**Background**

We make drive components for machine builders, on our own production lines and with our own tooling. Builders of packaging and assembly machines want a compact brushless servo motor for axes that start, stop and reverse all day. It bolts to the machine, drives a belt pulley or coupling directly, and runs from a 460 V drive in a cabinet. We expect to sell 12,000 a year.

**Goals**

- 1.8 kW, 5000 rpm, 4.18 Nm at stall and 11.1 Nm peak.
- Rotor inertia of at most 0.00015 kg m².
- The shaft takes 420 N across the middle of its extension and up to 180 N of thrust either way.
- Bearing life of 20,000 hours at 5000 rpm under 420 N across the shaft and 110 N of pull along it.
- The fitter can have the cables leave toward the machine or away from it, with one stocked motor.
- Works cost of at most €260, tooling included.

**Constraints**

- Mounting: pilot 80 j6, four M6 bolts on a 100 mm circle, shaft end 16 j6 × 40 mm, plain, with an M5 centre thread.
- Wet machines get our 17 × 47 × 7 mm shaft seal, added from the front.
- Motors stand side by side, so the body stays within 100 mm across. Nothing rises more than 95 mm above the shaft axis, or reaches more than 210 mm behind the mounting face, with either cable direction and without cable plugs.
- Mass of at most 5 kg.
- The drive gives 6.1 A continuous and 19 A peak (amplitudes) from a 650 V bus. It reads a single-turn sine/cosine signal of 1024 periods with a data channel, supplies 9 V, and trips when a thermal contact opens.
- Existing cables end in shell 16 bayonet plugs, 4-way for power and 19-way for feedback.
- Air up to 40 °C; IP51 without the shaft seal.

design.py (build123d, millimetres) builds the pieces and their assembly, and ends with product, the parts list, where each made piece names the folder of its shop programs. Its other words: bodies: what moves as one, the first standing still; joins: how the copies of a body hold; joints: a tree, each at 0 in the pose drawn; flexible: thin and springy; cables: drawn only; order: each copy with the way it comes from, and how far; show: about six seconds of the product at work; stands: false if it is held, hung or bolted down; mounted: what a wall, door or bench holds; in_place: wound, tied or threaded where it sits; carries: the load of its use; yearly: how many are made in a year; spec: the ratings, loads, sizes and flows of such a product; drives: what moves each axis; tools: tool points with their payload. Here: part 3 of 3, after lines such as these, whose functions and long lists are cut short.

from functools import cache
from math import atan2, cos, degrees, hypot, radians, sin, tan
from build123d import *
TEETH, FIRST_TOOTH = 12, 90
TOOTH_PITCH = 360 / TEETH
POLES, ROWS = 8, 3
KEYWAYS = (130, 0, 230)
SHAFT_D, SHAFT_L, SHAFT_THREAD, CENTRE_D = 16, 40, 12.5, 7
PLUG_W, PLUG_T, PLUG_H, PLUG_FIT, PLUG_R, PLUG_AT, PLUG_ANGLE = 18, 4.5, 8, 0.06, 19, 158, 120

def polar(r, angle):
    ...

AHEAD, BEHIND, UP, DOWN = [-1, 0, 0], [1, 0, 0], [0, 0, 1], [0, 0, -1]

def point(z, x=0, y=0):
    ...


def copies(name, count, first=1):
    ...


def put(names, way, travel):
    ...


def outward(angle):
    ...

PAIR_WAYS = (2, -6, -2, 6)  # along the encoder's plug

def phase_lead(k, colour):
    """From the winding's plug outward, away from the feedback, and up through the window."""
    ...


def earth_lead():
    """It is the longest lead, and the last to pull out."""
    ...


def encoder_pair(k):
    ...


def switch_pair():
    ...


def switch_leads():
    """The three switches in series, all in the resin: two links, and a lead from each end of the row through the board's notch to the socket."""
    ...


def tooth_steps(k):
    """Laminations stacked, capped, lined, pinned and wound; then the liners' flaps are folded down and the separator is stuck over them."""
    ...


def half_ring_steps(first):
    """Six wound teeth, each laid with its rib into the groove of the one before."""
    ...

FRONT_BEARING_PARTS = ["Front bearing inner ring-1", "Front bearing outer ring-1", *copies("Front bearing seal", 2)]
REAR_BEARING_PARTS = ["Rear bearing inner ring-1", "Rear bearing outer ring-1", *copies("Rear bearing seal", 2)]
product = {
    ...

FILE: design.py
    # Power: three phases of 460 V from the drive's 650 V bus, 6.1 A at stall and 19 A peak, on 30 A pins and 1 mm2 class H leads.
    #   Pins A, B, C: U, V, W by the winding's plug to the connection board, which puts four coils in series a phase and closes the star.
    #   Fed in that order, the shaft turns clockwise seen from its end (IEC 60034-8).
    #   Pin D: earth, to its own screw in the rear housing; cover and hood bear on that with bare pads, and the receptacles' screws earth their shells.
    # Feedback: 9 V 80 mA from the drive on pins N and P; sine A, B, cosine C, D and data E, F to the drive's feedback input; all eight from the encoder's plug,
    #   as four screened twisted pairs that keep to their own side; the screens end on the encoder's earthed case.
    #   Pins R, S: three thermal switches in series, by their own plug, to the drive's trip input.
    # There is no brake or fan; fuses, current and overload limits, stop button and safe torque off are the drive's.
    "cables": [
        *(phase_lead(k, colour) for k, colour in enumerate(("brown", "black", "blue"))), earth_lead(),
        *(wire for k in range(len(PAIR_WAYS)) for wire in encoder_pair(k)), *switch_pair(),
        *switch_leads(),
    ],
    "order": [
        *({"group": f"tooth {k + 1}", "steps": tooth_steps(k)} for k in range(TEETH)),
        {"group": "left half", "steps": half_ring_steps(0)}, {"group": "right half", "steps": half_ring_steps(TEETH // 2)},
        {"group": "board", "steps": [{"put": ["Connection board-1"]}, put(["Winding socket-1", *copies("Winding pin", 3)], BEHIND, 5)]},
        {"group": "stator", "steps": [
            {"put": ["@left half"]}, put("@right half", outward(FIRST_TOOTH + TOOTH_PITCH / 2 + 90), 60),  # closed on a bore mandrel in a round jig, and welded there
            put(copies("Thermal switch", 3), BEHIND, 10), put("@board", BEHIND, 8)]},
        {"put": ["Stator housing-1"]}, put("Stator key pin-1", DOWN, 8),
        put("@stator", AHEAD, 140),  # on its mandrel, into the housing at 180 C, which leaves 0.18 of play
        put(["Thermal socket-1", *copies("Thermal pin", 2)], BEHIND, 10), {"put": ["Potting-1"], "in_place": "poured"},  # under vacuum; the mould holds both sockets in place
        put("Dowel-1", AHEAD, 8), put("Dowel-2", BEHIND, 8),
        {"group": "rear end", "steps": [
            {"put": ["Rear housing-1"]}, put("Rear O-ring-1", AHEAD, 15), put("Bearing O-ring-1", AHEAD, 10), put("Wave spring-1", AHEAD, 16)]},
        put("@rear end", BEHIND, 35),  # from here on the motor stands on its rear end, so the spring lies in its seat
        put(copies("Rear housing screw", 4), BEHIND, 50),
        {"group": "flange", "steps": [
            {"put": ["Front flange-1"]}, put(FRONT_BEARING_PARTS, AHEAD, 28), put("Bearing shim-1", AHEAD, 14), put("Circlip-1", AHEAD, 14), put("Front O-ring-1", BEHIND, 15)]},
        {"group": "rotor", "steps": [
            {"put": ["Shaft-1"]}, put("Key-1", outward(0), 10),
            *(put(core, BEHIND, 125) for core in copies("Rotor core", ROWS)),
            *(put(f"Magnet-{row * POLES + k + 1}", outward(k * 360 / POLES - angle), 10) for row, angle in enumerate(KEYWAYS) for k in range(POLES)),
            {"put": ["Rotor wrap-1"], "in_place": "wound"},  # the wrapped rotor is magnetised as a whole, north and south in turn
            put("Balance putty-1", AHEAD, 5), put("Balance putty-2", BEHIND, 5),  # the putty's place and amount differ from rotor to rotor
            put(REAR_BEARING_PARTS, BEHIND, 35), put("@flange", AHEAD, 70)]},
        put("@rotor", AHEAD, 150),  # clamped between centres, the lower one reaching through the rear housing, until both bearings are home
        put(copies("Flange screw", 4), AHEAD, 22),
        {"group": "encoder", "steps": [{"put": ["Encoder body-1", "Encoder hub-1"]}, put("Torque arm-1", AHEAD, 10), put(copies("Arm ring screw", 2), AHEAD, 8)]},
        put("@encoder", BEHIND, 32), put("Encoder screw-1", BEHIND, 30), put(copies("Arm wing screw", 2), BEHIND, 30),
        # the hood is wired on the bench: contacts, plugs and lug are crimped to their leads before the contacts go in
        {"group": "hood", "steps": [
            {"put": ["Hood-1"]}, put(copies("Receptacle gasket", 2), AHEAD, 5),
            {"group": "power", "steps": [{"put": ["Power receptacle-1", "Power barrel-1"]}, put(copies("Power contact", 4), BEHIND, 24)]},
            {"group": "feedback", "steps": [{"put": ["Feedback receptacle-1", "Feedback barrel-1"]}, put(copies("Signal contact", 10), BEHIND, 24)]},
            put("@power", AHEAD, 15), put("@feedback", AHEAD, 15), put(copies("Receptacle screw", 8), AHEAD, 22)]},
        put("Hood gasket-1", UP, 5), put("@hood", UP, 10), put(["Long hood screw-1", *copies("Hood screw", 2)], UP, 45),
        # its plugs and lug hang through the window, and are fitted from the open rear
        put("Earth lug-1", BEHIND, 25), put("Earth washer-1", BEHIND, 25), put("Earth screw-1", BEHIND, 32),
        put(["Winding plug-1", *copies("Winding contact", 3)], BEHIND, 38), put(["Thermal plug-1", *copies("Thermal contact", 2)], BEHIND, 38),
        {"put": ["Encoder plug-1"], "path": [[0, *polar(6.5, PLUG_ANGLE)], [18, 0, 0]]},
        put("Cover gasket-1", BEHIND, 5), put("Rear cover-1", BEHIND, 10), put(copies("Cover screw", 4), BEHIND, 10),
        put("Warning label-1", UP, 5), put("Rating label-1", BEHIND, 5), {"put": ["Barcode label-1"], "path": [[0, 0, 1], [-15, 0, 0]]},
    ],
    "show": [{"move": {"shaft": 90}, "seconds": 0.6}, {"move": {"shaft": 180}, "seconds": 0.6}, {"move": {"shaft": 360}, "seconds": 0.8},
             {"move": {"shaft": -360}, "seconds": 1.5}, {"move": {"shaft": 1440}, "seconds": 2.5, "steady": True}],
    "stands": False,
    "mounted": ["Front flange-1"],
    "spec": {
        "size": [215.5, 89.4, 127], "grams": 4540, "volts": 460, "watts": 1800, "ip": 51,
        "mates": [["Front flange-1", "PCD 100"], ["Shaft-1", "M5"]],
        "loads": [{"on": "Shaft-1", "newtons": 420, "way": DOWN, "at": point(-SHAFT_L / 2)}, {"on": "Shaft-1", "newtons": 180, "way": BEHIND, "at": point(-SHAFT_L)}, {"joint": "shaft", "newton_metres": 11.1}],
    },
}
